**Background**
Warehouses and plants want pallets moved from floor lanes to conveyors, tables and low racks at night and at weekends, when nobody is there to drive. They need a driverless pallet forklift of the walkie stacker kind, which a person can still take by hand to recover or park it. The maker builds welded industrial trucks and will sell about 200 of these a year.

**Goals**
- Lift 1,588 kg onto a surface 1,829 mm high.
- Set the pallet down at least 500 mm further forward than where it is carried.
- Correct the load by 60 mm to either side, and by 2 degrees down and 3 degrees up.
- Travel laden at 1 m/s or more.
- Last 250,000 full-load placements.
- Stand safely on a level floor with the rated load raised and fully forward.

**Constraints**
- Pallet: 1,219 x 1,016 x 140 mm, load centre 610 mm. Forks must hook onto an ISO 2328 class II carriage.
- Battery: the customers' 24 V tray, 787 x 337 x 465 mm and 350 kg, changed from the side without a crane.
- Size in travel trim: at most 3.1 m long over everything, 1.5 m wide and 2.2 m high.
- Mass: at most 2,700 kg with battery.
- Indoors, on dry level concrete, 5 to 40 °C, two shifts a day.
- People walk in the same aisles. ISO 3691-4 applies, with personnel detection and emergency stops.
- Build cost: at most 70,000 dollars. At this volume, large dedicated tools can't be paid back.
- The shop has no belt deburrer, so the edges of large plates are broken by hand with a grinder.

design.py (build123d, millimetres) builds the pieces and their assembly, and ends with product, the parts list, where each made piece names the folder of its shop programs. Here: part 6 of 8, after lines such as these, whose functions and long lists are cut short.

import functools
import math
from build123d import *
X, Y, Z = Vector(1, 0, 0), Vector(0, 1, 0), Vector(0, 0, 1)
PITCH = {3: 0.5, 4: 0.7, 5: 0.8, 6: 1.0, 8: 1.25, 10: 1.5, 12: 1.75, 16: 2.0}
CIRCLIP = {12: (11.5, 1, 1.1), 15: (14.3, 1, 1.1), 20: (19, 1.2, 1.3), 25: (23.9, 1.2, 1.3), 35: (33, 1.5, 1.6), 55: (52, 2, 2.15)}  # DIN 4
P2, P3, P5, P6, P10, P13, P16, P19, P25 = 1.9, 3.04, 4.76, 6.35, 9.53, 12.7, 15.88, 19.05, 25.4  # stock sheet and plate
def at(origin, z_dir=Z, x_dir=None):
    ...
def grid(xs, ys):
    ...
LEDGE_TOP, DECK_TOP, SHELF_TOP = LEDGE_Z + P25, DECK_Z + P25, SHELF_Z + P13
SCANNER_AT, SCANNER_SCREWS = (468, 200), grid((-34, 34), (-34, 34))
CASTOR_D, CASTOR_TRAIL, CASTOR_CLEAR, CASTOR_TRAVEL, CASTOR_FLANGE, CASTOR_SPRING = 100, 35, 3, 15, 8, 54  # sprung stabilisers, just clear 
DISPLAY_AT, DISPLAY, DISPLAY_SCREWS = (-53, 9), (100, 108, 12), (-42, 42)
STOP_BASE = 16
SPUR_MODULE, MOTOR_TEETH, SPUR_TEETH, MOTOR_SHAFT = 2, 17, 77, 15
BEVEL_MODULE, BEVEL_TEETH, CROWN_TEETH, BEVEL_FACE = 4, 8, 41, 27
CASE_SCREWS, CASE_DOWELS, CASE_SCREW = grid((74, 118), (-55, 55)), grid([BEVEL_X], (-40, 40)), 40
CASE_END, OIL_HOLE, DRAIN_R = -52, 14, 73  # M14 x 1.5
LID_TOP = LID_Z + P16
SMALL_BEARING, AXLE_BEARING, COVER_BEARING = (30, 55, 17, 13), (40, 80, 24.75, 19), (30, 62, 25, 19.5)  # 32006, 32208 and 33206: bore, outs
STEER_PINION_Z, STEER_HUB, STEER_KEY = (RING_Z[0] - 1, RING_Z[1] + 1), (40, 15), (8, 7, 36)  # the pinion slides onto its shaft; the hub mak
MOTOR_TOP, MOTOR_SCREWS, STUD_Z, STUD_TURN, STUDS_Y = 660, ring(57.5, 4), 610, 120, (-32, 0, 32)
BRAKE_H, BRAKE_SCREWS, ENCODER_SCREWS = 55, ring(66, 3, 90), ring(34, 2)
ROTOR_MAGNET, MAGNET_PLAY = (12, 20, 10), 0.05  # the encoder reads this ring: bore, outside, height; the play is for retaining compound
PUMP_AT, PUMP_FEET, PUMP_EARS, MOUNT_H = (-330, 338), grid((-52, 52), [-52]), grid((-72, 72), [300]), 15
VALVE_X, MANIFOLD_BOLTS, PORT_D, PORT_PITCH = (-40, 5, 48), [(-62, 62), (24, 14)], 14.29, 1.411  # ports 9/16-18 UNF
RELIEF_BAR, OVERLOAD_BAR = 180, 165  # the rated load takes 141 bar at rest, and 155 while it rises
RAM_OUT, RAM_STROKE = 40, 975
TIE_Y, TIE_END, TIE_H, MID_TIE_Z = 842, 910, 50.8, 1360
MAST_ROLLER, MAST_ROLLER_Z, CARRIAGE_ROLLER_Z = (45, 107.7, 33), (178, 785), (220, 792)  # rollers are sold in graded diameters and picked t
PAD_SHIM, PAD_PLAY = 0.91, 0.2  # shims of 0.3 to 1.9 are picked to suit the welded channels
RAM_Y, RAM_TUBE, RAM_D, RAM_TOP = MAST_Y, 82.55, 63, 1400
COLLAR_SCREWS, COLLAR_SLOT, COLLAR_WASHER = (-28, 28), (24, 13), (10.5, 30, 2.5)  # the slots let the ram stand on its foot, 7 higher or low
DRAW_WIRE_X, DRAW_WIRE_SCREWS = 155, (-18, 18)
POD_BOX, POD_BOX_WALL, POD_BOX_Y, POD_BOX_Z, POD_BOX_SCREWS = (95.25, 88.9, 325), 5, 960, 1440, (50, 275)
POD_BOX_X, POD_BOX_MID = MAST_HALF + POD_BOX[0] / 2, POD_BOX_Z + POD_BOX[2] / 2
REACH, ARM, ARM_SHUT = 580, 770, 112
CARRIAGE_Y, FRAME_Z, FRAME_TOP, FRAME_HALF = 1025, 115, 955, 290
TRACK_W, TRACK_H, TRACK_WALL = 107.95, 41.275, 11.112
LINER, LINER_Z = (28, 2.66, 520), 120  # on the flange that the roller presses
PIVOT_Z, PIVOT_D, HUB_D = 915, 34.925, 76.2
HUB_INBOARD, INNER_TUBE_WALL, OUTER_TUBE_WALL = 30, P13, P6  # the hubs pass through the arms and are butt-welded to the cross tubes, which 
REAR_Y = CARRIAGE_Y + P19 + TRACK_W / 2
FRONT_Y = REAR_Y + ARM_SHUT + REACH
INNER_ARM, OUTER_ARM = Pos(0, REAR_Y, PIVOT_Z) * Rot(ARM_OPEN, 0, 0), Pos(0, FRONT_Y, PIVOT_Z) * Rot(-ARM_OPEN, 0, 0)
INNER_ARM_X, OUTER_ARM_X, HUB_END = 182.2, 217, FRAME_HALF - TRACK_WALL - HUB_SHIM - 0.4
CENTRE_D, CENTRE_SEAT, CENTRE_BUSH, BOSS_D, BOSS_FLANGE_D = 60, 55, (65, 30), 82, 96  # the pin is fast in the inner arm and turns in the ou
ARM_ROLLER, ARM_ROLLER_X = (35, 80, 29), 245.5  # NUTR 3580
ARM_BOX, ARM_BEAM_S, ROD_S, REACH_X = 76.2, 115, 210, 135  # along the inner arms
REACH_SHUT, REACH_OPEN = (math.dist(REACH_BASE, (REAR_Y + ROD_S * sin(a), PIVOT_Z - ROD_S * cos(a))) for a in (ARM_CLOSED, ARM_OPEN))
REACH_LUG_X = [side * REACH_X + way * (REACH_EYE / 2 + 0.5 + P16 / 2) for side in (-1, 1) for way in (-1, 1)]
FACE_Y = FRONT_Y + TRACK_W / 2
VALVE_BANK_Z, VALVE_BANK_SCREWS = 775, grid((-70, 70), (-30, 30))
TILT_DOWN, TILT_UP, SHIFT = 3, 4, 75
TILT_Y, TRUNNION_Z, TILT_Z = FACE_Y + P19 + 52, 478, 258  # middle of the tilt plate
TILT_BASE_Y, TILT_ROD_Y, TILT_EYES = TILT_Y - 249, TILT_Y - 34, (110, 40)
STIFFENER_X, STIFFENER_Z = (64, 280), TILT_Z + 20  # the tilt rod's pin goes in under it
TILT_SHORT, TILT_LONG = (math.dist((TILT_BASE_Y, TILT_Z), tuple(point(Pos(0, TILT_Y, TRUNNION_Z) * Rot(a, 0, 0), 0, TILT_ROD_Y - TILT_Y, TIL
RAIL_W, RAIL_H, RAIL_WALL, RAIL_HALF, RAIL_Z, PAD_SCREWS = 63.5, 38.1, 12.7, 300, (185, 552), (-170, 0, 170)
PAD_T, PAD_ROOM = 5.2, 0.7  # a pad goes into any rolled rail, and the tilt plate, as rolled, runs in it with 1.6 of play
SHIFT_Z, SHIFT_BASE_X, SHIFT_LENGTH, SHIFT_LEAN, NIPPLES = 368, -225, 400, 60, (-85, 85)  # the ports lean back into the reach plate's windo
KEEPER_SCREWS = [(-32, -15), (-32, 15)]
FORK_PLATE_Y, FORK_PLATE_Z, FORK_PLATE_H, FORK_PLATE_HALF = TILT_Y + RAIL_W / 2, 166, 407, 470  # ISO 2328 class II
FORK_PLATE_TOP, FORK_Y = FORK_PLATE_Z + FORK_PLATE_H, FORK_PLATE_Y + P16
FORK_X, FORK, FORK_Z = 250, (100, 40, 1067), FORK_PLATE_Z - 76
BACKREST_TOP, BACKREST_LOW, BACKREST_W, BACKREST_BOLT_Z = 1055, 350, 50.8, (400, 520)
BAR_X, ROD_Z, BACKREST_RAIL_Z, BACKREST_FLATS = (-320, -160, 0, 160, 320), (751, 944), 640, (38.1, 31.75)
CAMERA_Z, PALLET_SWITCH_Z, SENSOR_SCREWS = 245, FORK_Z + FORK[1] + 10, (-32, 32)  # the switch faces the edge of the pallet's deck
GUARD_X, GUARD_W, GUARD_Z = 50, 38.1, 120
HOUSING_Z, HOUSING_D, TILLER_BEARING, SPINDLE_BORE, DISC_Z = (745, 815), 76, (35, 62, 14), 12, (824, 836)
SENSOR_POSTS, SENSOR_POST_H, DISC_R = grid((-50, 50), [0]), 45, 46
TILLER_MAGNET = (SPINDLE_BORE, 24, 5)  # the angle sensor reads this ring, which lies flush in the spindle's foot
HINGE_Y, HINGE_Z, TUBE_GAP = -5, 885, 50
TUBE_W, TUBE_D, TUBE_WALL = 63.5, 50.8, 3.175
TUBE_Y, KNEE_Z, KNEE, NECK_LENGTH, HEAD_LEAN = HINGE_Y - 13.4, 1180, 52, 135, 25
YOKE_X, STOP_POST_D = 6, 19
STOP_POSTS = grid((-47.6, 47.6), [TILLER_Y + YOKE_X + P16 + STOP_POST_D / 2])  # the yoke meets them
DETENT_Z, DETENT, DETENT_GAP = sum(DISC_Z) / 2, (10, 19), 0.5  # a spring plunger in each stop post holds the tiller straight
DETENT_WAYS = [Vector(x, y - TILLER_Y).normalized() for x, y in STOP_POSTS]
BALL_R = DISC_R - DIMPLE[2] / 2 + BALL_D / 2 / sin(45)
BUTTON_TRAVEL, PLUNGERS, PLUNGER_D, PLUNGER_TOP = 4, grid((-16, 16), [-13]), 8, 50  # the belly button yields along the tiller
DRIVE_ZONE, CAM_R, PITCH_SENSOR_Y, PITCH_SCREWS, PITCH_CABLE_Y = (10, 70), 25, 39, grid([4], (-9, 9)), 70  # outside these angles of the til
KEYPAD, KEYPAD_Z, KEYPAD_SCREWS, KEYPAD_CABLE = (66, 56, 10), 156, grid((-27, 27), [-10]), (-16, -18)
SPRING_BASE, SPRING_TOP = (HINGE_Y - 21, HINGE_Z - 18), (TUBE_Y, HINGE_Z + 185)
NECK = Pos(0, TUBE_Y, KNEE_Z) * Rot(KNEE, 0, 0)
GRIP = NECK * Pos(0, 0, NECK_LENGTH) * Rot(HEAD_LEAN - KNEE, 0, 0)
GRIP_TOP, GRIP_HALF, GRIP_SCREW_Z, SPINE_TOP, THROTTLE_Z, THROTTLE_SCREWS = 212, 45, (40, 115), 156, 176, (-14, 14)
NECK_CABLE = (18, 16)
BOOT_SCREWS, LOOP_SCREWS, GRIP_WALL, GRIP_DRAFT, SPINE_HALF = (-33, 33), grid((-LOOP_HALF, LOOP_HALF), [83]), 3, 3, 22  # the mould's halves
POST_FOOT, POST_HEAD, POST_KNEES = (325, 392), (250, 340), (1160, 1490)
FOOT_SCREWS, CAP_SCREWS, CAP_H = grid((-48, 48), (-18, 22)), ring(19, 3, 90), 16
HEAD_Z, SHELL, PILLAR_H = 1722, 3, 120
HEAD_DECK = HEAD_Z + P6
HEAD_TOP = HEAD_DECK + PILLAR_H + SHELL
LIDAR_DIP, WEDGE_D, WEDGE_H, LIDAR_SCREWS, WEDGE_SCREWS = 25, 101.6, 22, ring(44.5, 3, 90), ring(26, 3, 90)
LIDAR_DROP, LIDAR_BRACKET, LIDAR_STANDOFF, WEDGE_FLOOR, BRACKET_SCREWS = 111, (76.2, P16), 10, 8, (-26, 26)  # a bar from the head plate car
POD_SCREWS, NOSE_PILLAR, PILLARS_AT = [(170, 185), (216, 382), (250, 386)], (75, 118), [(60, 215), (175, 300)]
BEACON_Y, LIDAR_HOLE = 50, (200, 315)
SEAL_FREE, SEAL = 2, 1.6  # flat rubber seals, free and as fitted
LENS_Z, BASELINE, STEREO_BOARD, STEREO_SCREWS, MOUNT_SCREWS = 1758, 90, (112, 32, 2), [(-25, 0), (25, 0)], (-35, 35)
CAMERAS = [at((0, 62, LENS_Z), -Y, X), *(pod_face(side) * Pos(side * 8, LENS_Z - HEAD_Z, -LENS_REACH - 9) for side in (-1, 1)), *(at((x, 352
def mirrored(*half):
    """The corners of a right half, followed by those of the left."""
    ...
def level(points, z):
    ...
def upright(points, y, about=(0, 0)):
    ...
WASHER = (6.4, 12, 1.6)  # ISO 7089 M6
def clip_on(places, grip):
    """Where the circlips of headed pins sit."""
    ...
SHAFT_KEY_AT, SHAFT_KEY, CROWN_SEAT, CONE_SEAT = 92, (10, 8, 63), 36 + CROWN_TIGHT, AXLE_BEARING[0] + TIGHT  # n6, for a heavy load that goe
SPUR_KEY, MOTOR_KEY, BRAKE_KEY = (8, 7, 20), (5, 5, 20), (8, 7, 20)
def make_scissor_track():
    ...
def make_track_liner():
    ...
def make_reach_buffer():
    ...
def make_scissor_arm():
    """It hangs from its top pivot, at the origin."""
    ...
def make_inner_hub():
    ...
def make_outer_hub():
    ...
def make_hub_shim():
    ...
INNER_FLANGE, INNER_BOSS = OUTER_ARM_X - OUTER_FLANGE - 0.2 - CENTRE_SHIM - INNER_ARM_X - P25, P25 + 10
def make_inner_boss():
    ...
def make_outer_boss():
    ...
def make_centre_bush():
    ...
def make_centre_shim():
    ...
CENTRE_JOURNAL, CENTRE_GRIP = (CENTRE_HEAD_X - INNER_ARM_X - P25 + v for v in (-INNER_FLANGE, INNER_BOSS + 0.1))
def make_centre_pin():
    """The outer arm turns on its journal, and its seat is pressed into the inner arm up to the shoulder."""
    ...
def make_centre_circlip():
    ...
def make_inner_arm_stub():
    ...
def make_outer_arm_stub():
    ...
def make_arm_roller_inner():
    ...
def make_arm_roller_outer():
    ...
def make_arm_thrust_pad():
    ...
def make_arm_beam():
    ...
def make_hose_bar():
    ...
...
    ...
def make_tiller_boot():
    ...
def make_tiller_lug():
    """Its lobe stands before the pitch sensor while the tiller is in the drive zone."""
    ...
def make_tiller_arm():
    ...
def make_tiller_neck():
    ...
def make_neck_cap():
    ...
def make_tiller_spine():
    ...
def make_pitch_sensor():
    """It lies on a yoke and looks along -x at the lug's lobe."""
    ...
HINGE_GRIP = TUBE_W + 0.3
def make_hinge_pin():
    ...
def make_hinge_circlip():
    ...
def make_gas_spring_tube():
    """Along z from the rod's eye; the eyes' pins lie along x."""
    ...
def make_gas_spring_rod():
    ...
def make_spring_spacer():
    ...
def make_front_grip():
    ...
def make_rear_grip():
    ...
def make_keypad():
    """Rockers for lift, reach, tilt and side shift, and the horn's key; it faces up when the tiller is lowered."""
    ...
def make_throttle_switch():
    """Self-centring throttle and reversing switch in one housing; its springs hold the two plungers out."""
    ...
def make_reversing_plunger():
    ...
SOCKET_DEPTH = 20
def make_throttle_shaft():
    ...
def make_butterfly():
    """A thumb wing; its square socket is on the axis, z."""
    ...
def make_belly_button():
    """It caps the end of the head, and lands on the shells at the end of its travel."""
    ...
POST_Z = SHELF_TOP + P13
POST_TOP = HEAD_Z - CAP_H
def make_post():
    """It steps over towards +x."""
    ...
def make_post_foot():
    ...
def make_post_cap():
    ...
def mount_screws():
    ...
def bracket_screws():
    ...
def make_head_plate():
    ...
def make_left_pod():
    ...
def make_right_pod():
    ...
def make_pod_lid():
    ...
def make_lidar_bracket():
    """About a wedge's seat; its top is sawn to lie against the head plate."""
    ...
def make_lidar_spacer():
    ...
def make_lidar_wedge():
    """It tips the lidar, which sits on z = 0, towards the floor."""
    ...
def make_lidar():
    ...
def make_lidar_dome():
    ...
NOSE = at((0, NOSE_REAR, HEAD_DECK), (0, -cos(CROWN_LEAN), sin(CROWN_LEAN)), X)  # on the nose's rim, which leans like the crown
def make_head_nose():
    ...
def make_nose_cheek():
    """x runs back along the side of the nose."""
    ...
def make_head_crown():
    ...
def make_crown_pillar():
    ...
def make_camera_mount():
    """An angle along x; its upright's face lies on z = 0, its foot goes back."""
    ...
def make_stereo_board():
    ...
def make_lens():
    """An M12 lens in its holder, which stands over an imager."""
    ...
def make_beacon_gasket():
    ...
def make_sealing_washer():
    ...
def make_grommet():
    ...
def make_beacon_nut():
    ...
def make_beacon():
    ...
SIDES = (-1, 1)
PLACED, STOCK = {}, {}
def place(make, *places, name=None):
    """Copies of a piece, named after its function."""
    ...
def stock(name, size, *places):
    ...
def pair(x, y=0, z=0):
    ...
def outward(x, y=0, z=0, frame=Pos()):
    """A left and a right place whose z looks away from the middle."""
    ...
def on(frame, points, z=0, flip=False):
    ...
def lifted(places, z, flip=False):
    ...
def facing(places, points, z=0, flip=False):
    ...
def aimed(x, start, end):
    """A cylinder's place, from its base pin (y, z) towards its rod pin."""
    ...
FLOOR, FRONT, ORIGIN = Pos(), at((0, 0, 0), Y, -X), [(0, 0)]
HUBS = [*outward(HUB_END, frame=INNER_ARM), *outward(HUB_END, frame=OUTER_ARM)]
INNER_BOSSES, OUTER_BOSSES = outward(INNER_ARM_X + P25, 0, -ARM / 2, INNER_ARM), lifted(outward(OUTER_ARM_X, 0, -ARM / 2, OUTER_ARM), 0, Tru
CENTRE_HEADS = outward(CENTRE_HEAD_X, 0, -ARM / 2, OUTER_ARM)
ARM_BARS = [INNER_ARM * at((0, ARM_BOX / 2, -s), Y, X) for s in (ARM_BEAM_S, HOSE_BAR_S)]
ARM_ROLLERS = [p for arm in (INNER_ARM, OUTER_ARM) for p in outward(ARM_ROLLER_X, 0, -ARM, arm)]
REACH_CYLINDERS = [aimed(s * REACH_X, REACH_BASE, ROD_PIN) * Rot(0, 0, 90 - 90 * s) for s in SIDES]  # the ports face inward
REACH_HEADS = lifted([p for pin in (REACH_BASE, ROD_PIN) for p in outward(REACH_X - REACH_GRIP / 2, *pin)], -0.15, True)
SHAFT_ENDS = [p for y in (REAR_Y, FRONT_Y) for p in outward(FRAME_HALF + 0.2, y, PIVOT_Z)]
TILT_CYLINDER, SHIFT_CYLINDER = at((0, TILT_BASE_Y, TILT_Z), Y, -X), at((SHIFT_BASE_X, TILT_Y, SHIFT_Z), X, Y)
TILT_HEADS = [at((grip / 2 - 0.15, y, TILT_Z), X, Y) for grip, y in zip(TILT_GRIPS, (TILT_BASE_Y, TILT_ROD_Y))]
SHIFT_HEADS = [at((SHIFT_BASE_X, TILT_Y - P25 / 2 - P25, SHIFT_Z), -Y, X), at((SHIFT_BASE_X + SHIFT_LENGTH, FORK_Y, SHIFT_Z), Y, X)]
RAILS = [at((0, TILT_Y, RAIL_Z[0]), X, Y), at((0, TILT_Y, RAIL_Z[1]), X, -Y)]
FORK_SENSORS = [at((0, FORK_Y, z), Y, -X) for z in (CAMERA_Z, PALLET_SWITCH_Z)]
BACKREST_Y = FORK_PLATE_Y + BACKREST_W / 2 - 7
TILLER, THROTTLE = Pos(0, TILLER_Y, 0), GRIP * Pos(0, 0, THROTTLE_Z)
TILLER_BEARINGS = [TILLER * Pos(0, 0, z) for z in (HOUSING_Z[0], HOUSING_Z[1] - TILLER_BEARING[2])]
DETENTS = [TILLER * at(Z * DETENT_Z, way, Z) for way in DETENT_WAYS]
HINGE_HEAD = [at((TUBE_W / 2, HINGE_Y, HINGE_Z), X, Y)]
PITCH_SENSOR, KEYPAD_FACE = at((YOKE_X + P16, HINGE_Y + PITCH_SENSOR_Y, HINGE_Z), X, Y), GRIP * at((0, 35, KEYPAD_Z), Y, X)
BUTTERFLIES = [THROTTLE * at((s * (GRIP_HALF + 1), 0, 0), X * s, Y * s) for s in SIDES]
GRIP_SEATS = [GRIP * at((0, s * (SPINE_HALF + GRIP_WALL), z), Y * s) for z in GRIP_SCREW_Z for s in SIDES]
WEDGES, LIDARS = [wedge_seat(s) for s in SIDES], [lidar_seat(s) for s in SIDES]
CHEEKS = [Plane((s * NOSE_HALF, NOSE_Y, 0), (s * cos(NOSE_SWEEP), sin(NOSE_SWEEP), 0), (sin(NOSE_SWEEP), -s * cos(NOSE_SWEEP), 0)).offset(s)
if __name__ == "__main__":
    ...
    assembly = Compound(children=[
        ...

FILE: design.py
        *place(make_scissor_track, *(Pos(s * FRAME_HALF, y, FRAME_Z) * Rot(0, 0, 90 * s) for y in (REAR_Y, FRONT_Y) for s in SIDES)),  # Scissor track
        *place(make_track_liner, *(p for y, s in zip((REAR_Y, FRONT_Y), SIDES) for p in pair(FRAME_HALF - TRACK_H + LINER[0] / 2, y + s * (TRACK_W / 2 - TRACK_WALL - LINER[1] / 2), LINER_Z))),  # Track liner
        *place(make_reach_buffer, *pair(FRAME_HALF - TRACK_H / 2, REAR_Y + TRACK_W / 2, (FRAME_Z + FRAME_TOP) / 2)),  # Reach buffer
        *place(make_scissor_arm, *(arm * p for arm, x in ((INNER_ARM, INNER_ARM_X), (OUTER_ARM, OUTER_ARM_X)) for p in pair(x + P25 / 2))),  # Scissor arm
        *place(make_inner_hub, *HUBS[:2]),  # Inner hub
        *place(make_outer_hub, *HUBS[2:]),  # Outer hub
        *place(make_hub_shim, *HUBS),  # Hub shim
        *place(make_inner_boss, *INNER_BOSSES),  # Inner boss
        *place(make_outer_boss, *OUTER_BOSSES),  # Outer boss
        *place(make_centre_bush, *lifted(OUTER_BOSSES, -P25)),  # Centre bush
        *place(make_centre_shim, *lifted(INNER_BOSSES, INNER_FLANGE)),  # Centre shim
        *place(make_centre_pin, *CENTRE_HEADS),  # Centre pin
        *place(make_centre_circlip, *clip_on(CENTRE_HEADS, CENTRE_GRIP)),  # Centre circlip
        *place(make_inner_arm_stub, *outward(INNER_ARM_X + P25, 0, -ARM, INNER_ARM)),  # Inner arm stub
        *place(make_outer_arm_stub, *outward(OUTER_ARM_X + P25, 0, -ARM, OUTER_ARM)),  # Outer arm stub
        *place(make_arm_roller_inner, *ARM_ROLLERS),  # Arm roller inner
        *place(make_arm_roller_outer, *ARM_ROLLERS),  # Arm roller outer
        *place(make_arm_thrust_pad, *lifted(ARM_ROLLERS, ARM_ROLLER[2] + PAD_SHIM)),  # Arm thrust pad
        *place(make_arm_beam, INNER_ARM * at((-INNER_ARM_X, 0, -ARM_BEAM_S), X, Y)),  # Arm beam
        *place(make_hose_bar, ARM_BARS[1]),  # Hose bar
        *place(make_inner_arm_tube, INNER_ARM * at((HUB_INBOARD - INNER_ARM_X, 0, 0), X, Y)),  # Inner arm tube
        *place(make_outer_arm_tube, OUTER_ARM * at((HUB_INBOARD - OUTER_ARM_X, 0, 0), X, Y)),  # Outer arm tube
        *place(make_reach_rod_lug, *(INNER_ARM * Pos(x, 0, -ROD_S) for x in REACH_LUG_X)),  # Reach rod lug
        *place(make_pivot_shaft, *(at((0, y, PIVOT_Z), X, Y) for y in (REAR_Y, FRONT_Y))),  # Pivot shaft
        *place(make_shaft_retainer, *SHAFT_ENDS),  # Shaft retainer
        *stock("Retainer bolt", "ISO4017 M10x25", *lifted(SHAFT_ENDS, P5)),  # Retainer bolt
        *place(make_reach_barrel, *REACH_CYLINDERS),  # Reach barrel
        *place(make_reach_rod, *REACH_CYLINDERS),  # Reach rod
        *place(make_reach_pin, *REACH_HEADS),  # Reach pin
        *place(make_pin_circlip, *clip_on(REACH_HEADS, REACH_GRIP), *clip_on(TILT_HEADS[:1], TILT_GRIPS[0]), *clip_on(TILT_HEADS[1:], TILT_GRIPS[1])),  # Pin circlip
        *place(make_reach_plate, Pos(0, FACE_Y, 0)),  # Reach plate
        *place(make_tilt_base_lug, *pair((TILT_EYES[0] + 1 + P19) / 2, TILT_BASE_Y, TILT_Z)),  # Tilt base lug
        *place(make_reach_rib, *(Pos(0, FACE_Y, TILT_Z + s * (53 + P19 / 2)) for s in SIDES)),  # Reach rib
        *place(make_reach_stiffener, *outward(STIFFENER_X[0], FACE_Y + P19 + P25 / 2, STIFFENER_Z + P25 / 2)),  # Reach stiffener
        *place(make_trunnion_lug, *pair(FRAME_HALF + P25 / 2, TILT_Y, TRUNNION_Z)),  # Trunnion lug
        *place(make_valve_bank, Pos(0, FACE_Y, VALVE_BANK_Z)),  # Valve bank
        *stock("Valve bank screw", "ISO4762 M8x30", *(at(p, Y) for p in upright(VALVE_BANK_SCREWS, FACE_Y + P19, (0, VALVE_BANK_Z)))),  # Valve bank screw

        *place(make_tilt_barrel, TILT_CYLINDER),  # Tilt barrel
        *place(make_tilt_rod, TILT_CYLINDER),  # Tilt rod
        *place(make_tilt_base_pin, TILT_HEADS[0]),  # Tilt base pin
        *place(make_tilt_rod_pin, TILT_HEADS[1]),  # Tilt rod pin
        *place(make_tilt_plate, Pos(0, TILT_Y, 0)),  # Tilt plate
        *place(make_tilt_rod_lug, *pair((TILT_EYES[1] + 1 + P19) / 2, TILT_ROD_Y, TILT_Z)),  # Tilt rod lug
        *place(make_trunnion_boss, *outward(TRUNNION_X, TILT_Y, TRUNNION_Z)),  # Trunnion boss
        *place(make_trunnion_bush, *outward(TRUNNION_X - 30, TILT_Y, TRUNNION_Z)),  # Trunnion bush
        *place(make_trunnion_pin, *outward(FRAME_HALF + P25, TILT_Y, TRUNNION_Z)),  # Trunnion pin
        *place(make_pin_keeper, *pair(FRAME_HALF + P25 + P5 / 2, TILT_Y, TRUNNION_Z)),  # Pin keeper
        *stock("Keeper screw", "ISO4762 M6x20", *(p for y, z in KEEPER_SCREWS for p in outward(FRAME_HALF + P25 + P5, TILT_Y + y, TRUNNION_Z + z))),  # Keeper screw
        *place(make_shift_lug, Pos(SHIFT_BASE_X, TILT_Y - P25 / 2, SHIFT_Z)),  # Shift lug
        *place(make_shift_barrel, SHIFT_CYLINDER),  # Shift barrel
        *place(make_shift_rod, SHIFT_CYLINDER),  # Shift rod
        *place(make_shift_base_pin, SHIFT_HEADS[0]),  # Shift base pin
        *place(make_shift_rod_pin, SHIFT_HEADS[1]),  # Shift rod pin
        *place(make_pin_circlip, *clip_on(SHIFT_HEADS[:1], SHIFT_GRIPS[0]), *clip_on(SHIFT_HEADS[1:], SHIFT_GRIPS[1]), name="Shift circlip"),  # Shift circlip
        *place(make_fork_plate, Pos(0, FORK_PLATE_Y, 0)),  # Fork plate

        *place(make_sensor_guard, *pair(GUARD_X, FORK_Y + GUARD_W / 2, GUARD_Z)),  # Sensor guard
        *place(make_shift_boss, *lifted(SHIFT_HEADS[1:], -P16, True)),  # Shift boss
        *place(make_shift_rail, *RAILS),  # Shift rail
        *place(make_wear_pad, *(r * Pos(0, RAIL_WALL, 0) for r in RAILS)),  # Wear pad
        *stock("Pad screw", "ISO10642 M6x16", *(r * at((0, RAIL_WALL + PAD_T - 0.78, z), Y) for r in RAILS for z in PAD_SCREWS)),  # Pad screw
        *place(make_grease_nipple, *(r * at((0, 0, z), -Y) for r in RAILS for z in NIPPLES)),  # Grease nipple
        *place(make_fork, *pair(FORK_X, FORK_Y)),  # Fork
        *place(make_fork_latch, *pair(FORK_X, FORK_Y - P16 / 2, FORK_PLATE_TOP)),  # Fork latch
        *place(make_backrest_hoop, at((0, FORK_PLATE_Y, BACKREST_TOP), -Z, -X)),  # Backrest hoop
        *place(make_backrest_rail, at((-FORK_PLATE_HALF, BACKREST_Y, BACKREST_RAIL_Z - P10 / 2), X, Y)),  # Backrest rail
        *place(make_backrest_bar, *(Pos(x, BACKREST_Y, BACKREST_RAIL_Z) for x in BAR_X)),  # Backrest bar
        *place(make_backrest_rod, *(at((-FORK_PLATE_HALF, BACKREST_Y, z), X) for z in ROD_Z)),  # Backrest rod
        *stock("Backrest bolt", "ISO4017 M8x25", *(p for z in BACKREST_BOLT_Z for p in outward(FORK_PLATE_HALF + P13, FORK_PLATE_Y + P16 / 2, z))),  # Backrest bolt
        *place(make_pallet_camera, FORK_SENSORS[0]),  # Pallet camera
        *place(make_pallet_switch, FORK_SENSORS[1]),  # Pallet switch
        *stock("Fork sensor screw", "ISO4762 M5x16", *facing(FORK_SENSORS, grid(SENSOR_SCREWS, [0]), 4)),  # Fork sensor screw
        *place(make_pallet, Pos(0, FORK_Y + FORK[1] + 20, FORK_Z + FORK[1])),  # Pallet

        *place(make_tiller_housing, TILLER),  # Tiller housing
        *place(make_tiller_bearing_outer, *TILLER_BEARINGS),  # Tiller bearing outer
        *place(make_tiller_bearing_inner, *TILLER_BEARINGS),  # Tiller bearing inner
        *place(make_tiller_spacer, TILLER * Pos(0, 0, HOUSING_Z[0] + TILLER_BEARING[2])),  # Tiller spacer
        *place(make_tiller_spindle, TILLER),  # Tiller spindle
        *place(make_tiller_magnet, TILLER * Pos(0, 0, SPINDLE_END)),  # Tiller magnet
        *place(make_stop_post, *(at(p, Z, way) for p, way in zip(level(STOP_POSTS, SHELF_TOP), DETENT_WAYS))),  # Stop post
        *place(make_detent_plunger, *lifted(DETENTS, DISC_R + DETENT_GAP)),  # Detent plunger
        *place(make_detent_ball, *lifted(DETENTS, BALL_R)),  # Detent ball
        *place(make_sensor_post, *on(TILLER, SENSOR_POSTS, SENSOR_Z)),  # Sensor post
        *place(make_tiller_sensor, TILLER * Pos(0, 0, SENSOR_Z)),  # Tiller sensor
        *stock("Tiller sensor screw", "ISO4762 M4x60", *on(TILLER, SENSOR_POSTS, SENSOR_Z - 4, True)),  # Tiller sensor screw
        *place(make_tiller_yoke, *pair(YOKE_X + P16 / 2, HINGE_Y, HINGE_Z)),  # Tiller yoke
        *place(make_tiller_boot, TILLER),  # Tiller boot
        *stock("Boot screw", "ISO4762 M5x16", *on(TILLER, grid(BOOT_SCREWS, [0]), DISC_Z[1] + 6)),  # Boot screw
        *place(make_tiller_lug, *pair((TUBE_W - P10) / 2, HINGE_Y, HINGE_Z)),  # Tiller lug
        *place(make_tiller_arm, Pos(0, TUBE_Y, HINGE_Z + TUBE_GAP)),  # Tiller arm
        *place(make_tiller_neck, NECK),  # Tiller neck
        *place(make_neck_cap, GRIP),  # Neck cap
        *place(make_tiller_spine, GRIP),  # Tiller spine
        *place(make_hinge_pin, *HINGE_HEAD),  # Hinge pin
        *place(make_hinge_circlip, *clip_on(HINGE_HEAD, HINGE_GRIP)),  # Hinge circlip
        *place(make_gas_spring_tube, aimed(0, SPRING_BASE, SPRING_TOP)),  # Gas spring tube
        *place(make_gas_spring_rod, aimed(0, SPRING_BASE, SPRING_TOP)),  # Gas spring rod
        *stock("Spring base pin", "ISO8734 8x40", at((-20, *SPRING_BASE), X)),  # Spring base pin
        *stock("Spring top pin", "ISO8734 8x65", at((-32.5, *SPRING_TOP), X)),  # Spring top pin
        *place(make_spring_spacer, *outward(5.15, *SPRING_TOP)),  # Spring spacer
        *place(make_throttle_switch, THROTTLE),  # Throttle switch
        *place(make_throttle_shaft, THROTTLE),  # Throttle shaft
        *place(make_reversing_plunger, *on(THROTTLE, PLUNGERS)),  # Reversing plunger
        *place(make_pitch_sensor, PITCH_SENSOR),  # Pitch sensor
        *stock("Pitch sensor screw", "ISO4762 M4x20", *on(PITCH_SENSOR, PITCH_SCREWS, 10)),  # Pitch sensor screw
        *stock("Throttle screw", "ISO4762 M4x50", *on(THROTTLE, grid([0], THROTTLE_SCREWS), 20)),  # Throttle screw
        *place(make_front_grip, GRIP),  # Front grip
        *place(make_rear_grip, GRIP),  # Rear grip
        *place(make_keypad, KEYPAD_FACE),  # Keypad
        *stock("Keypad screw", "ISO4762 M3x8", *(GRIP * at(p, -Y) for p in upright(KEYPAD_SCREWS, 35 - GRIP_WALL, (0, KEYPAD_Z)))),  # Keypad screw
        *stock("Grip washer", "ISO7089 M6", *GRIP_SEATS),  # Grip washer
        *stock("Grip screw", "ISO7380 M6x12", *lifted(GRIP_SEATS, WASHER[2])),  # Grip screw
        *stock("Loop insert", "INSERT M4x6", *(GRIP * at(p, Y) for p in upright(LOOP_SCREWS, 0))),  # Loop insert
        *stock("Loop screw", "ISO4762 M4x10", *(GRIP * at(p, Y) for p in upright(LOOP_SCREWS, GRIP_WALL))),  # Loop screw
        *place(make_butterfly, *BUTTERFLIES),  # Butterfly
        *stock("Butterfly screw", "ISO4762 M4x10", *lifted(BUTTERFLIES, SOCKET_DEPTH + 4)),  # Butterfly screw
        *place(make_belly_button, GRIP),  # Belly button

        *place(make_post_foot, *pair(*POST_FOOT, SHELF_TOP)),  # Post foot
        *stock("Foot screw", "ISO4762 M10x25", *facing(pair(*POST_FOOT, POST_Z), FOOT_SCREWS)),  # Foot screw
        *place(make_post, *(at((s * POST_FOOT[0], POST_FOOT[1], POST_Z), Z, (s * (POST_HEAD[0] - POST_FOOT[0]), POST_HEAD[1] - POST_FOOT[1], 0)) for s in SIDES)),  # Post
        *place(make_post_cap, *pair(*POST_HEAD, POST_TOP)),  # Post cap
        *place(make_head_plate, Pos(0, 0, HEAD_Z)),  # Head plate
        *stock("Head screw", "ISO4762 M6x20", *facing(pair(*POST_HEAD, HEAD_DECK), CAP_SCREWS)),  # Head screw
        *place(make_left_pod),  # Left pod
        *place(make_right_pod),  # Right pod
        *place(make_pod_lid, *(at((0, 0, HEAD_Z - P10 / 2), Z * s, X * s) for s in SIDES)),  # Pod lid
        *place(make_lidar_wedge, *LIDARS),  # Lidar wedge
        *place(make_lidar_bracket, *WEDGES),  # Lidar bracket
        *place(make_lidar_spacer, *facing(WEDGES, WEDGE_SCREWS, -LIDAR_STANDOFF)),  # Lidar spacer
        *stock("Wedge screw", "ISO10642 M5x30", *facing(WEDGES, WEDGE_SCREWS, WEDGE_FLOOR)),  # Wedge screw
        *stock("Bracket screw", "ISO4762 M5x16", *on(FLOOR, bracket_screws(), HEAD_DECK)),  # Bracket screw
        *place(make_lidar, *LIDARS),  # Lidar
        *place(make_lidar_dome, *LIDARS),  # Lidar dome
        *stock("Lidar screw", "ISO4762 M4x30", *facing(LIDARS, LIDAR_SCREWS, 22)),  # Lidar screw
        *place(make_head_nose, NOSE),  # Head nose
        *place(make_nose_cheek, *CHEEKS),  # Nose cheek
        *stock("Shell insert", "INSERT M5x8", *on(FLOOR, mirrored(*POD_SCREWS), HEAD_Z)),  # Shell insert
        *stock("Shell screw", "ISO4762 M5x12", *on(FLOOR, mirrored(*POD_SCREWS), HEAD_DECK)),  # Shell screw
        *place(make_beacon_gasket, Pos(0, BEACON_Y, HEAD_TOP)),  # Beacon gasket
        *place(make_beacon, Pos(0, BEACON_Y, HEAD_TOP + SEAL)),  # Beacon
        *place(make_beacon_nut, *on(FLOOR, [(0, BEACON_Y)], HEAD_TOP - SHELL, True)),  # Beacon nut
        *place(make_camera_mount, *CAMERAS),  # Camera mount
        *stock("Camera mount screw", "ISO4762 M5x12", *(Pos(p) for p in mount_screws())),  # Camera mount screw
        *place(make_stereo_board, *lifted(CAMERAS, 5)),  # Stereo board
        *stock("Stereo board screw", "ISO4762 M3x12", *facing(CAMERAS, STEREO_SCREWS, 5 + STEREO_BOARD[2])),  # Stereo board screw
        *place(make_lens, *facing(CAMERAS, mirrored((BASELINE / 2, 0)), 5 + STEREO_BOARD[2])),  # Lens
        *place(make_crown_pillar, *on(FLOOR, mirrored(*PILLARS_AT, NOSE_PILLAR), HEAD_DECK)),  # Crown pillar
        *place(make_head_crown, Pos(0, 0, HEAD_DECK)),  # Head crown
        *place(make_sealing_washer, *on(FLOOR, mirrored(*PILLARS_AT, NOSE_PILLAR), HEAD_TOP)),  # Sealing washer
        *stock("Crown screw", "ISO7380 M5x12", *on(FLOOR, mirrored(*PILLARS_AT, NOSE_PILLAR), HEAD_TOP + SEAL)),  # Crown screw
        *place(make_grommet, GRIP * Pos(*NECK_CABLE, P6), *(at((s * POD_BOX_X, POD_BOX_Y - POD_BOX[1] / 2, POD_BOX_MID), -Y) for s in SIDES)),  # Grommet
    ])

    def copies(*names):
        """ "Leg" stands for all copies of the piece, "Leg-2" for one."""
        return [c for n in names for c in ([f"{n}-{k + 1}" for k in range(len(PLACED[n]))] if n in PLACED else [n])]

    def some(name, *numbers):
        return [f"{name}-{k}" for k in numbers]

    def share(name, k, count):
        """The k-th set of so many copies."""
        return some(name, *range(count * (k - 1) + 1, count * k + 1))

    def find(copy):
        name, number = copy.rsplit("-", 1)
        return PLACED[name][int(number) - 1]

    @functools.cache
    def extent(copy):
        box = find(copy)[1].bounding_box(optimal=False)
        return tuple(box.min), tuple(box.max)

    def joined(how, first, *others):
        """Each copy of first with the copies of the others that it touches."""
        near = lambda a, b: all(p < q + 0.4 for m, n in ((a, b), (b, a)) for p, q in zip(extent(m)[0], extent(n)[1])) and find(a)[1].distance_to(find(b)[1]) < 0.4
        return [[a, b, how] for a in copies(first) for b in copies(*others) if near(a, b)]

    def xyz(*v):
        return [round(c, 4) + 0.0 for c in (v if len(v) > 1 else v[0])]

    def put(names, way=None, travel=None, **words):
        """Steps for copies that come from way; without one, each comes along its own z."""
        steps = {}
        for copy in copies(*([names] if isinstance(names, str) else names)):
            own = way(copy) if callable(way) else way or Plane(find(copy)[0]).z_dir
            steps.setdefault(tuple(xyz(Vector(own).normalized())), []).append(copy)
        size = lambda copy, w: sum(abs(c) * (b - a) for c, a, b in zip(w, *extent(copy)))
        return [{"put": cs, "from": list(w), "travel": travel or round(max(size(c, w) for c in cs) + 15), **words} for w, cs in steps.items()]

    def via(names, *moves):
        return [{"put": copies(*([names] if isinstance(names, str) else names)), "path": [xyz(m) for m in moves]}]

    def aside(copy):
        return X * math.copysign(1, extent(copy)[0][0] + extent(copy)[1][0])

    def group(name, first, *steps):
        return [{"group": name, "steps": [{"put": copies(*([first] if isinstance(first, str) else first))}, *(s for part in steps for s in part)]}]

    def bring(name, way, travel):
        return [{"put": ["@" + name], "from": xyz(way), "travel": travel}]

    def hinge(name, base, moves, where, axis, span=None, **words):
        return {"name": name, "type": "hinge", "on": base, "moves": moves, "at": xyz(where), "axis": xyz(axis), **({"range": list(span)} if span else {}), **words}

    def slide(name, base, moves, where, axis, span, **words):
        return {**hinge(name, base, moves, where, axis, [round(v, 2) for v in span], **words), "type": "slide"}

    def bought(name, grams, finish="zinc steel", material="steel", **words):
        return {"bought": name, "grams": grams, "finish": finish, "material": material, **words}

    def threads(d, starts, way, length, male=False, pitch=None):
        return [{"male": male, "d": d, "pitch": pitch or PITCH[d], "from": xyz(p), "to": xyz(Vector(p) + way * length)} for p in starts]

    S355, BLACK, FRAME, SHELL_GREY = "structural steel S355", "#17181a paint", "#26282b paint", "#3c3e41 paint"
    MADE = [
        (S355, FRAME, "Rear bulkhead, Front bulkhead, Side plate, Cross beam, Beam cap, Battery floor, Belly plate, Roller rail, Bay wall, Left ledge, Right ledge, "
                      "Castor plate, Cover lug, Top shelf, Hood lug, Hood spacer, Stop post, Leg, Leg gusset, Leg strap, Wheel cheek, Wheel guard, "
                      "Rocker plate, Scanner shelf, Tiller housing, Drive deck, Case lid, Steering bridge"),
        (S355, BLACK, "Outer channel, Inner channel"),  # rolled mast profile
        (S355, BLACK, "Mast foot, Mast pad, Back bar, Stop cap, Inner tie, Sheave hanger, Roller stub, Carriage plate, Carriage side, Carriage shelf, "
                      "Clamp bracket, Reach base lug, Scissor track, Inner hub, Outer hub, Inner boss, Outer boss, Inner arm stub, Outer arm stub, "
                      "Arm beam, Hose bar, Inner arm tube, Outer arm tube, Reach rod lug, Reach plate, Tilt base lug, Reach rib, Reach stiffener, Trunnion lug, Tilt rod lug, Trunnion boss, Shift lug, Fork plate, "
                      "Sensor guard, Shift boss, Shift rail, Tiller spindle, Tiller yoke, Tiller lug, Tiller arm, Tiller neck, Neck cap, Tiller spine"),
        ("wear steel 450 HB", BLACK, "Scissor arm, Tilt plate"),
        ("wear steel 450 HB", BLACK, "Track liner"),
        ("mild steel S235", BLACK, "Mid tie, Top tie, Backrest hoop, Backrest rail, Backrest bar, Backrest rod"),
        ("mild steel S235", FRAME, "Skirt, Skirt stay, Weight plate, Weight bar, Belly weight, Battery gate, Battery lid"),
        ("mild steel S235", SHELL_GREY, "Post foot, Post, Post cap"),
        ("mild steel S235", "zinc steel", "Wheel spacer, Tiller spacer, Steering pillar, Tank strap, Shaft retainer, Pin keeper"),
        ("steel DC01", "#1479d6 paint", "Left cover, Right cover"),
        ("steel DC01", "#4a4c4f paint", "Centre cover"),
        ("steel DC01", "zinc steel", "Pad shim"),
        ("steel C45", "blackened steel", "Load axle, Rocker pin, Sheave pin, Centre pin, Reach pin, Trunnion pin, Hinge pin, Sheave, Turret, Axle carrier, Axle cover, Shaft washer, Pinion spacer, Gear spacer"),
        ("alloy steel 42CrMo4", "blackened steel", "Tilt base pin, Tilt rod pin, Shift base pin, Shift rod pin"),
        ("alloy steel 42CrMo4", "steel", "Wheel shaft, Ring gear"),
        ("case-hardening steel 16MnCr5", "steel", "Motor pinion, Spur wheel, Steering pinion"),
        ("hardened shaft steel", "steel", "Pivot shaft"),
        ("ductile iron", FRAME, "Bevel case, Spur case"),
        ("aluminium 6061-T6", "aluminium", "Manifold, Dip tube, Heat plate, Camera mount, Lidar bracket"),
        ("aluminium 5052-H32", "aluminium", "Electronics tray"),
        ("aluminium 5052-H32", SHELL_GREY, "Head plate, Hatch cover"),
        ("aluminium 5052-H32", "#e8e8e4 paint", "Warning sign"),
        ("acetal (POM)", "white plastic", "Mast thrust pad, Arm thrust pad, Wear pad, Hose pulley, Spring spacer"),
        ("rubber", "black rubber", "Reach buffer, Beacon gasket"),
        ("HDPE", "#e4e0d0 plastic", "Oil tank"),
        ("aluminium 6061-T6", BLACK, "Mast pod"),
        ("aluminium 5052-H32", BLACK, "Mast pod floor, Mast pod cap"),
        ("aluminium 6061-T6", SHELL_GREY, "Lidar wedge"),
        ("ABS", "#3c3e41 plastic", "Hood, Head crown, Left pod, Right pod, Pod lid, Head nose, Control panel"),
        ("ABS", "#8d9196 plastic", "Nose cheek"),
        ("ABS", "#17181a plastic", "Front grip, Rear grip"),
        ("PA12", BLACK, "Document clip, Tiller boot, Stop base"),
        ("PA12", "#f29a1d paint", "Butterfly"),
        ("PA12", "#b5232e paint", "Belly button"),
        ("FR4", "green", "Valve board, Stereo board"),
    ]
    LEAF = "leaf chain anchor M16 for BL634 chain"
    MOTOR, BEVEL_SET = "AC traction motor with shaft seal, 24 V 2.5 kW, 11 N m at 2170 rpm, 24 N m peak, 3000 rpm at most", f"spiral bevel reducer set {BEVEL_TEETH}:{CROWN_TEETH}, module {BEVEL_MODULE}, case-hardened and lapped"
    BRAKE, STEERING = "spring-applied brake 32 N m, 24 V 40 W", "steering gear motor 24 V 0.5 kW, planetary 60:1, 70 N m, with two-channel absolute encoder"
    SLEWING, CASTOR = "slewing ring 160 x 295 x 35, crossed rollers, sealed", f"sprung swivel castor {CASTOR_D} x 40, polyurethane, 500 kg, {CASTOR_TRAVEL} travel, compression spring 7 x 60 x 67, 55 N/mm, preload 700 N"
    WHEEL, LIDAR, GAS_SPRING = "drive wheel 254 x 100, polyurethane on iron, 5 holes", "hemispherical 3D lidar 24 V 14 W", "gas spring 8/18, 50 stroke, eyes 8, 700 N"
    RAM, THROTTLE_UNIT = f"hydraulic lift cylinder 63 x {RAM_STROKE}, single-acting, with hose-burst valve, 210 bar", "tiller throttle with reversing switch, self-centring, 24 V"
    REACH_RAM, TILT_RAM, SHIFT_RAM = (f"hydraulic cylinder {size} x {stroke:.0f}, eye ends, with position sensor, 180 bar" for size, stroke in (("50/30", REACH_OPEN - REACH_SHUT), ("80/40", TILT_LONG - TILT_SHORT), ("50/25", 2 * SHIFT)))
    PLUNGER, MAST_ROLLER_NAME = "ball spring plunger M10 x 19, acetal ball 6, stroke 2, 24 to 45 N", "mast roller bearing {} x {} x {}".format(*MAST_ROLLER)
    taper = lambda number, size, grams: bought("taper roller bearing {}, {} x {} x {}".format(number, *size), grams, "steel")
    switch_thread = lambda shank=0: threads(22, [(0, 0, 0)], -Z, 15 + shank, True, 1.5)
    cartridge_thread, port_thread = threads(20, [(0, 0, 0)], -Z, 14, True, 1.5), threads(PORT_D, [(0, 0, 0)], -Z, 10, True, PORT_PITCH)
    clip = lambda d, grams: bought(f"shaft circlip DIN 471 {d} x {CIRCLIP[d][1]}, groove {CIRCLIP[d][0]} x {CIRCLIP[d][2]}", grams, "blackened steel", "spring steel", flexible=True)
    key = lambda size, grams: bought("parallel key DIN 6885 A {} x {} x {}".format(*size), grams, "steel")
    dowel = lambda d, length, grams: bought(f"hardened dowel pin {d} m6 x {length}, steel, ISO 8734", grams, "ground steel", "hardened steel, 60 HRC")
    rubber = lambda name, grams, compound="EPDM": bought(name, grams, "black rubber", "rubber " + compound)
    unit = lambda name, grams, finish="black plastic", **words: bought(name, grams, finish, "aluminium", **words)
    BOUGHT = {
        "Load wheel": bought("load roller 102 x 75, polyurethane on steel, for 6204 bearings, 1000 kg", 1900, "#202020 plastic"),
        "Load bearing outer": bought("BEARING 6204", 70, "steel"), "Load bearing inner": bought("BEARING 6204", 36, "steel"),
        "Tiller bearing outer": bought("sealed ball bearing 6007, 35 x 62 x 14", 100, "steel"), "Tiller bearing inner": bought("sealed ball bearing 6007, 35 x 62 x 14", 55, "steel"),
        "Rocker circlip": clip(25, 1.9), "Shift circlip": clip(25, 1.9), "Centre circlip": clip(CENTRE_SEAT, 11), "Motor circlip": clip(MOTOR_SHAFT, 0.7), "Gear circlip": clip(25, 1.9),
        "Pin circlip": clip(25, 1.9), "Pivot circlip": clip(35, 4), "Hinge circlip": clip(12, 0.5),
        "Castor top": bought(CASTOR, 640), "Castor plunger": bought(CASTOR, 550), "Castor spring": bought(CASTOR, 220, "blackened steel", "spring steel"), "Castor fork": bought(CASTOR, 650), "Castor wheel": bought(CASTOR, 1100, "#202020 plastic"),
        "Safety scanner": unit("safety laser scanner 275 degrees, 24 V 7 W", 1150, threads=threads(6, level(SCANNER_SCREWS, 0), -Z, 12)),
        "Battery roller": bought("conveyor roller 38 x 337, 12 mm axle", 1100),
        "Battery": bought("lead-acid traction battery 24 V 400 Ah in a steel tray", 350000, FRAME),
        "Battery plug": bought("battery plug 350 A", 330, "#b5232e plastic", "PC"),
        "Battery buffer": bought("rubber buffer 50 x 53, M8 stud", 140, "black rubber", "rubber", threads=threads(8, [(0, 0, 0)], -Z, P10, True)),
        "Clinch nut": {"bought": "CLINCH M6"},
        "Hatch nut": bought("blind rivet nut M5, flat head, sheet 0.5-3, steel", 2, threads=threads(5, [(0, 0, -6.5)], -Z, 5.5)),
        "Steering stop": dowel(10, 40, 25), "Spring base pin": dowel(8, 40, 16), "Spring top pin": dowel(8, 65, 26),
        "Bearing shim": bought("shim ring 45 x 55 x 0.5, steel, DIN 988", 3, "steel"),
        "Crown shim": bought("shim ring 63 x 80 x 1, steel, DIN 988", 15, "steel"), "Cover shim": bought("shim ring 50 x 62 x 0.5, steel, DIN 988", 4, "steel"),
        "Collar washer": bought("large washer ISO 7093 10.5 x 30 x 2.5, 300 HV", 12), "Cable clip": bought("lined cable clip for a 6 mm cable, M6", 4),
        "Detent plunger": bought(PLUNGER, 7, "blackened steel", threads=threads(DETENT[0], [(0, 0, 1)], Z, DETENT[1] - 1, True)), "Detent ball": bought(PLUNGER, 0.2, "white plastic", "acetal (POM)"),
        "Hub shim": bought("shim ring 35 x 45 x 1, steel, DIN 988", 5, "steel"), "Centre shim": bought("bronze thrust washer 60 x 75 x 2", 27, "bronze", "phosphor bronze"),
        "Case screw": bought(f"countersunk socket screw M16 x {CASE_SCREW}, 10.9", 80, "blackened steel", threads=threads(16, [(0, 0, -10)], -Z, CASE_SCREW - 10, True)),
        "Lidar spacer": bought("aluminium round spacer M5 x 10, plain, outside 10", 1.5, "aluminium", "aluminium"),
        "Tank peg": bought("aluminium spacer 15 x 6.6 x 25", 9, "aluminium", "aluminium"),
        "Board spacer": bought("aluminium spacer 6 x 3.2 x 5", 0.3, "aluminium", "aluminium"),
        "Sensor post": bought(f"steel spacer 8 x 4.5 x {SENSOR_POST_H}", 12),
        "Crown pillar": bought("hexagon standoff M5 x 120, male and female", 18, "aluminium", "aluminium", threads=threads(5, [(0, 0, 0)], -Z, 6, True) + threads(5, [(0, 0, PILLAR_H)], -Z, 12)),
        "Display": bought("touch display 5 inch, 24 V 4 W", 260, "#e6eefa plastic", "glass", threads=threads(3, level(grid([0], DISPLAY_SCREWS), 0), Z, 7)),
        "Soft keys": bought("membrane keypad, four keys, self-adhesive", 4, "#9a9ca0 plastic", "PET"),
        "Reset surround": bought("legend ring 60 x 22", 3, "#e8d21c plastic", "PC"),
        "Reset button": bought("push button 22 mm, 1 NO, 24 V", 45, "black plastic", "PA6", threads=switch_thread()),
        "Push button": bought("push button 22 mm, flush, 1 NO, 24 V", 40, "#9a9ca0 plastic", "PA6", threads=switch_thread()),
        "Key switch": bought("key switch 22 mm, 2 positions, 24 V", 70, "chrome", "zinc", threads=switch_thread()),
        "Stop button": bought("mushroom stop switch 22 mm with long neck, latching, 2 NC, 24 V", 75, "#d0281e plastic", "PA6", threads=switch_thread(STOP_BASE)),
        "Switch nut": bought("ring nut M22x1.5, knurled, 29 x 4", 9, "chrome", "brass", threads=threads(22, [(0, 0, 0)], Z, 4, pitch=1.5)),
        "Slewing outer ring": bought(SLEWING, 6546, "steel"), "Slewing inner ring": bought(SLEWING, 4854, "steel"),
        "Traction motor": bought(MOTOR, 24000, "aluminium", threads=threads(8, level(MOTOR_SCREWS, LID_TOP), Z, 18) + threads(6, level(BRAKE_SCREWS, MOTOR_TOP), -Z, 14)),
        "Traction rotor": bought(MOTOR, 11000, "steel"),
        "Brake": bought(BRAKE, 3800, threads=threads(4, level(ENCODER_SCREWS, BRAKE_H), -Z, 10)), "Brake disc": bought(BRAKE, 415, "steel"),
        "Traction encoder": unit("two-channel safety encoder 24 V, bearingless, 12 mm shaft", 140),
        "Rotor magnet": bought("multipole magnet ring {} x {} x {} on a brass hub".format(*ROTOR_MAGNET), 15, "brass", "brass"),
        "Motor key": key(MOTOR_KEY, 4), "Gear key": key(SPUR_KEY, 8), "Steering key": key(STEER_KEY, 15), "Shaft key": key(SHAFT_KEY, 38),
        "Bevel shaft": bought(BEVEL_SET, 650, "steel"), "Crown wheel": bought(BEVEL_SET, 3950, "steel"),
        "Small cup": taper(32006, SMALL_BEARING, 55), "Small cone": taper(32006, SMALL_BEARING, 115), "Axle cup": taper(32208, AXLE_BEARING, 150), "Axle cone": taper(32208, AXLE_BEARING, 380),
        "Cover cup": taper(33206, COVER_BEARING, 80), "Cover cone": taper(33206, COVER_BEARING, 270),
        "Shaft seal": bought("rotary shaft seal 45 x 62 x 8, type A, nbr", 17, "black rubber", "rubber NBR"),
        "Oil plug": bought("oil plug M24 x 1.5 with seal", 38, threads=threads(24, [(0, 0, 0)], -Z, 7, True, 1.5)),
        "Taper plug": bought("taper screw plug DIN 906 M14 x 1.5", 9, threads=threads(OIL_HOLE, [(0, 0, 0)], -Z, 10, True, 1.5)),
        "Breather": bought("gearbox breather valve M14 x 1.5, taper thread", 22, "brass", "brass", threads=threads(OIL_HOLE, [(0, 0, 1)], -Z, 11, True, 1.5)),
        "Drive hub": bought(WHEEL, 7200, FRAME, "cast iron"), "Drive tyre": bought(WHEEL, 1850, "#202020 plastic", "polyurethane"),
        "Steering motor": bought(STEERING, 7800, BLACK), "Steering shaft": bought(STEERING, 600, "steel"),
        "Rubber mount": bought("rubber mount 20 x 15, M6 stud and M6 socket", 15, "black rubber", "rubber", threads=threads(6, [(0, 0, 0)], -Z, 10, True) + threads(6, [(0, 0, MOUNT_H)], -Z, 9)),
        "Power pack": bought("AC pump motor 24 V 4 kW with gear pump 5.5 cm3 and inlet strainer, 210 bar", 21000, BLACK),
        "Filler cap": bought("filler breather with strainer, snap-in 40", 60, "black plastic", "PA6"),
        "Return spigot": rubber("barbed tank spigot for a 20 mm hole and 13 mm hose, with a tail for a return tube", 8, "NBR"), "Suction spigot": rubber("barbed tank spigot for a 26 mm hole and 19 mm hose", 9, "NBR"),
        "Relief valve": bought(f"relief valve cartridge M20 x 1.5, {RELIEF_BAR} bar", 160, threads=cartridge_thread),
        "Lift valve": bought("proportional poppet valve cartridge M20 x 1.5 with load check, 24 V 20 W", 380, "black plastic", threads=cartridge_thread),
        "Lowering valve": bought("proportional poppet valve cartridge M20 x 1.5 with manual override, 24 V 20 W", 400, "black plastic", threads=cartridge_thread),
        "Port fitting": bought("hose adapter 9/16-18 UNF with O-ring to JIC 6", 35, threads=port_thread),
        "Oil filter": bought("in-line return filter 10 micron, 20 l/min, with 3 bar bypass and clogging indicator, 9/16-18 UNF with O-ring to JIC 6", 190, threads=port_thread),
        "Pressure sensor": bought("two-channel pressure sensor 250 bar, 24 V, 9/16-18 UNF with O-ring", 70, "steel", threads=port_thread),
        "Port plug": bought("socket plug 9/16-18 UNF with O-ring", 15, threads=port_thread),
        "Traction controller": unit("AC motor controller 24 V 350 A, CAN", 1700), "Pump controller": unit("AC motor controller 24 V 300 A, CAN", 1300),
        "Steering controller": unit("steering controller 24 V 70 A, CAN", 500), "Contactor": unit("main contactor 24 V 400 A, with mirror contact and coil economiser", 750), "Main fuse": unit("fuse 350 A in its holder", 180),
        "Steering fuse": unit("fuse 60 A in its holder", 90), "Logic fuse": unit("fuse 25 A in its holder", 90),
        "Horn": bought("disc horn 24 V 48 W, M8 stud", 260, BLACK, threads=threads(8, [(0, 0, 0)], -Z, 12, True)),
        "Wide bush": rubber("push-in cable bush for a 50 mm hole", 16), "Narrow bush": rubber("push-in cable bush for a 30 mm hole", 9), "Slot liner": rubber("edge protection strip, 300 long", 34),

        "Bulkhead clamp": bought("hose clamp in two halves, 5 x 13", 42, "black plastic", "PP"), "Line clamp": bought("hose clamp in two halves, 3 x 13", 28, "black plastic", "PP"),
        "Branch clamp": bought("hose clamp in two halves, 5 x 10", 46, "black plastic", "PP"),
        "Fan": bought("axial fan 120 x 120 x 25, 24 V 4 W, with guard", 190, "black plastic", "PBT"),
        "Computer": unit("fanless vision computer with radio and CAN, 24 V 60 W", 1900, "aluminium"),
        "Safety controller": unit(f"two-channel safety controller 24 V 6 W, PL d, with speed monitor, 2 A safe outputs and a 6 A safe relay output, CAN and Ethernet; overload set to {OVERLOAD_BAR} bar", 450, "#e8d21c plastic"),
        "Network switch": unit("Ethernet switch 24 V 5 W, 8 ports with PoE", 300), "Converter": unit("isolated DC converter 18-36 V to 24 V 400 W, fused", 700, "aluminium"),
        "Mast roller inner": bought(MAST_ROLLER_NAME, 440, "steel"), "Mast roller outer": bought(MAST_ROLLER_NAME, 1330, "steel"),
        "Arm roller inner": bought("track roller bearing NUTR 3580, 35 x 80 x 29", 190, "steel"), "Arm roller outer": bought("track roller bearing NUTR 3580, 35 x 80 x 29", 645, "steel"),
        "Ram barrel": bought(RAM, 21000, BLACK, threads=threads(10, upright(grid(COLLAR_SCREWS, [MID_TIE_Z]), TIE_Y - RAM_Y), Y, 22)), "Ram plunger": bought(RAM, 19000, "chrome"),
        "Pivot bush": bought("wrapped composite bush 35 x 39 x 30", 52, "bronze"), "Trunnion bush": bought("wrapped composite bush 30 x 34 x 30", 45, "bronze"),
        "Centre bush": bought("wrapped composite bush 60 x 65 x 30", 110, "bronze"), "Rocker bush": bought("wrapped composite bush 25 x 28 x 10", 9, "bronze"),
        "Grease nipple": bought("cone grease nipple M6, 7 across flats", 3, threads=threads(6, [(0, 0, 0)], -Z, 5.5, True)),
        "Chain anchor": bought(LEAF, 210, "blackened steel", threads=threads(16, [(0, 0, -10)], -Z, 63, True)),
        "Height encoder": unit("draw-wire encoder 1.25 m, CAN, 24 V", 300, threads=threads(6, upright(grid(DRAW_WIRE_SCREWS, [0]), 0), Y, 12)),
        "Mast lidar": unit("dome lidar 360 degrees, 24 V 7 W", 270, "#30343a plastic"),
        "Reach barrel": bought(REACH_RAM, 3900, BLACK), "Reach rod": bought(REACH_RAM, 2700, "chrome"),
        "Tilt barrel": bought(TILT_RAM, 6500, BLACK), "Tilt rod": bought(TILT_RAM, 2800, "chrome"),
        "Shift barrel": bought(SHIFT_RAM, 3300, BLACK), "Shift rod": bought(SHIFT_RAM, 1700, "chrome"),
        "Valve bank": unit("valve bank, three 4/3 solenoid valves with load-holding valves, 24 V 20 W", 4200, "aluminium", threads=threads(8, upright(VALVE_BANK_SCREWS, 0), -Y, 16)),
        "Fork": bought("forged fork ISO 2328 class 2A, 100 x 40 x 1067", 43000, BLACK, "alloy steel 42CrMo4"), "Fork latch": bought("fork latch pin, class 2", 110),
        "Pallet camera": unit("time-of-flight camera 8 W, Ethernet with PoE, one switching input", 250), "Pallet switch": unit("pallet presence sensor 24 V 1 W", 90),
        "Pallet": bought("pallet 48 x 40 inch", 20000, "pine", "pine", prop=True),
        "Tiller sensor": unit("two-channel angle sensor 24 V, contactless", 40), "Pitch sensor": unit("two-channel inductive safety switch 24 V, 2 mm range", 20),
        "Tiller magnet": bought("diametral magnet ring {} x {} x {} in a brass cup".format(*TILLER_MAGNET), 13, "brass", "brass"),
        "Keypad": bought("tiller keypad 24 V, CAN, four rockers and a horn key", 45, "black plastic", "PA6", threads=threads(3, [(x, -z, 0) for x, z in KEYPAD_SCREWS], Z, 7)),
        "Gas spring tube": bought(GAS_SPRING, 90, BLACK), "Gas spring rod": bought(GAS_SPRING, 40, "chrome"),
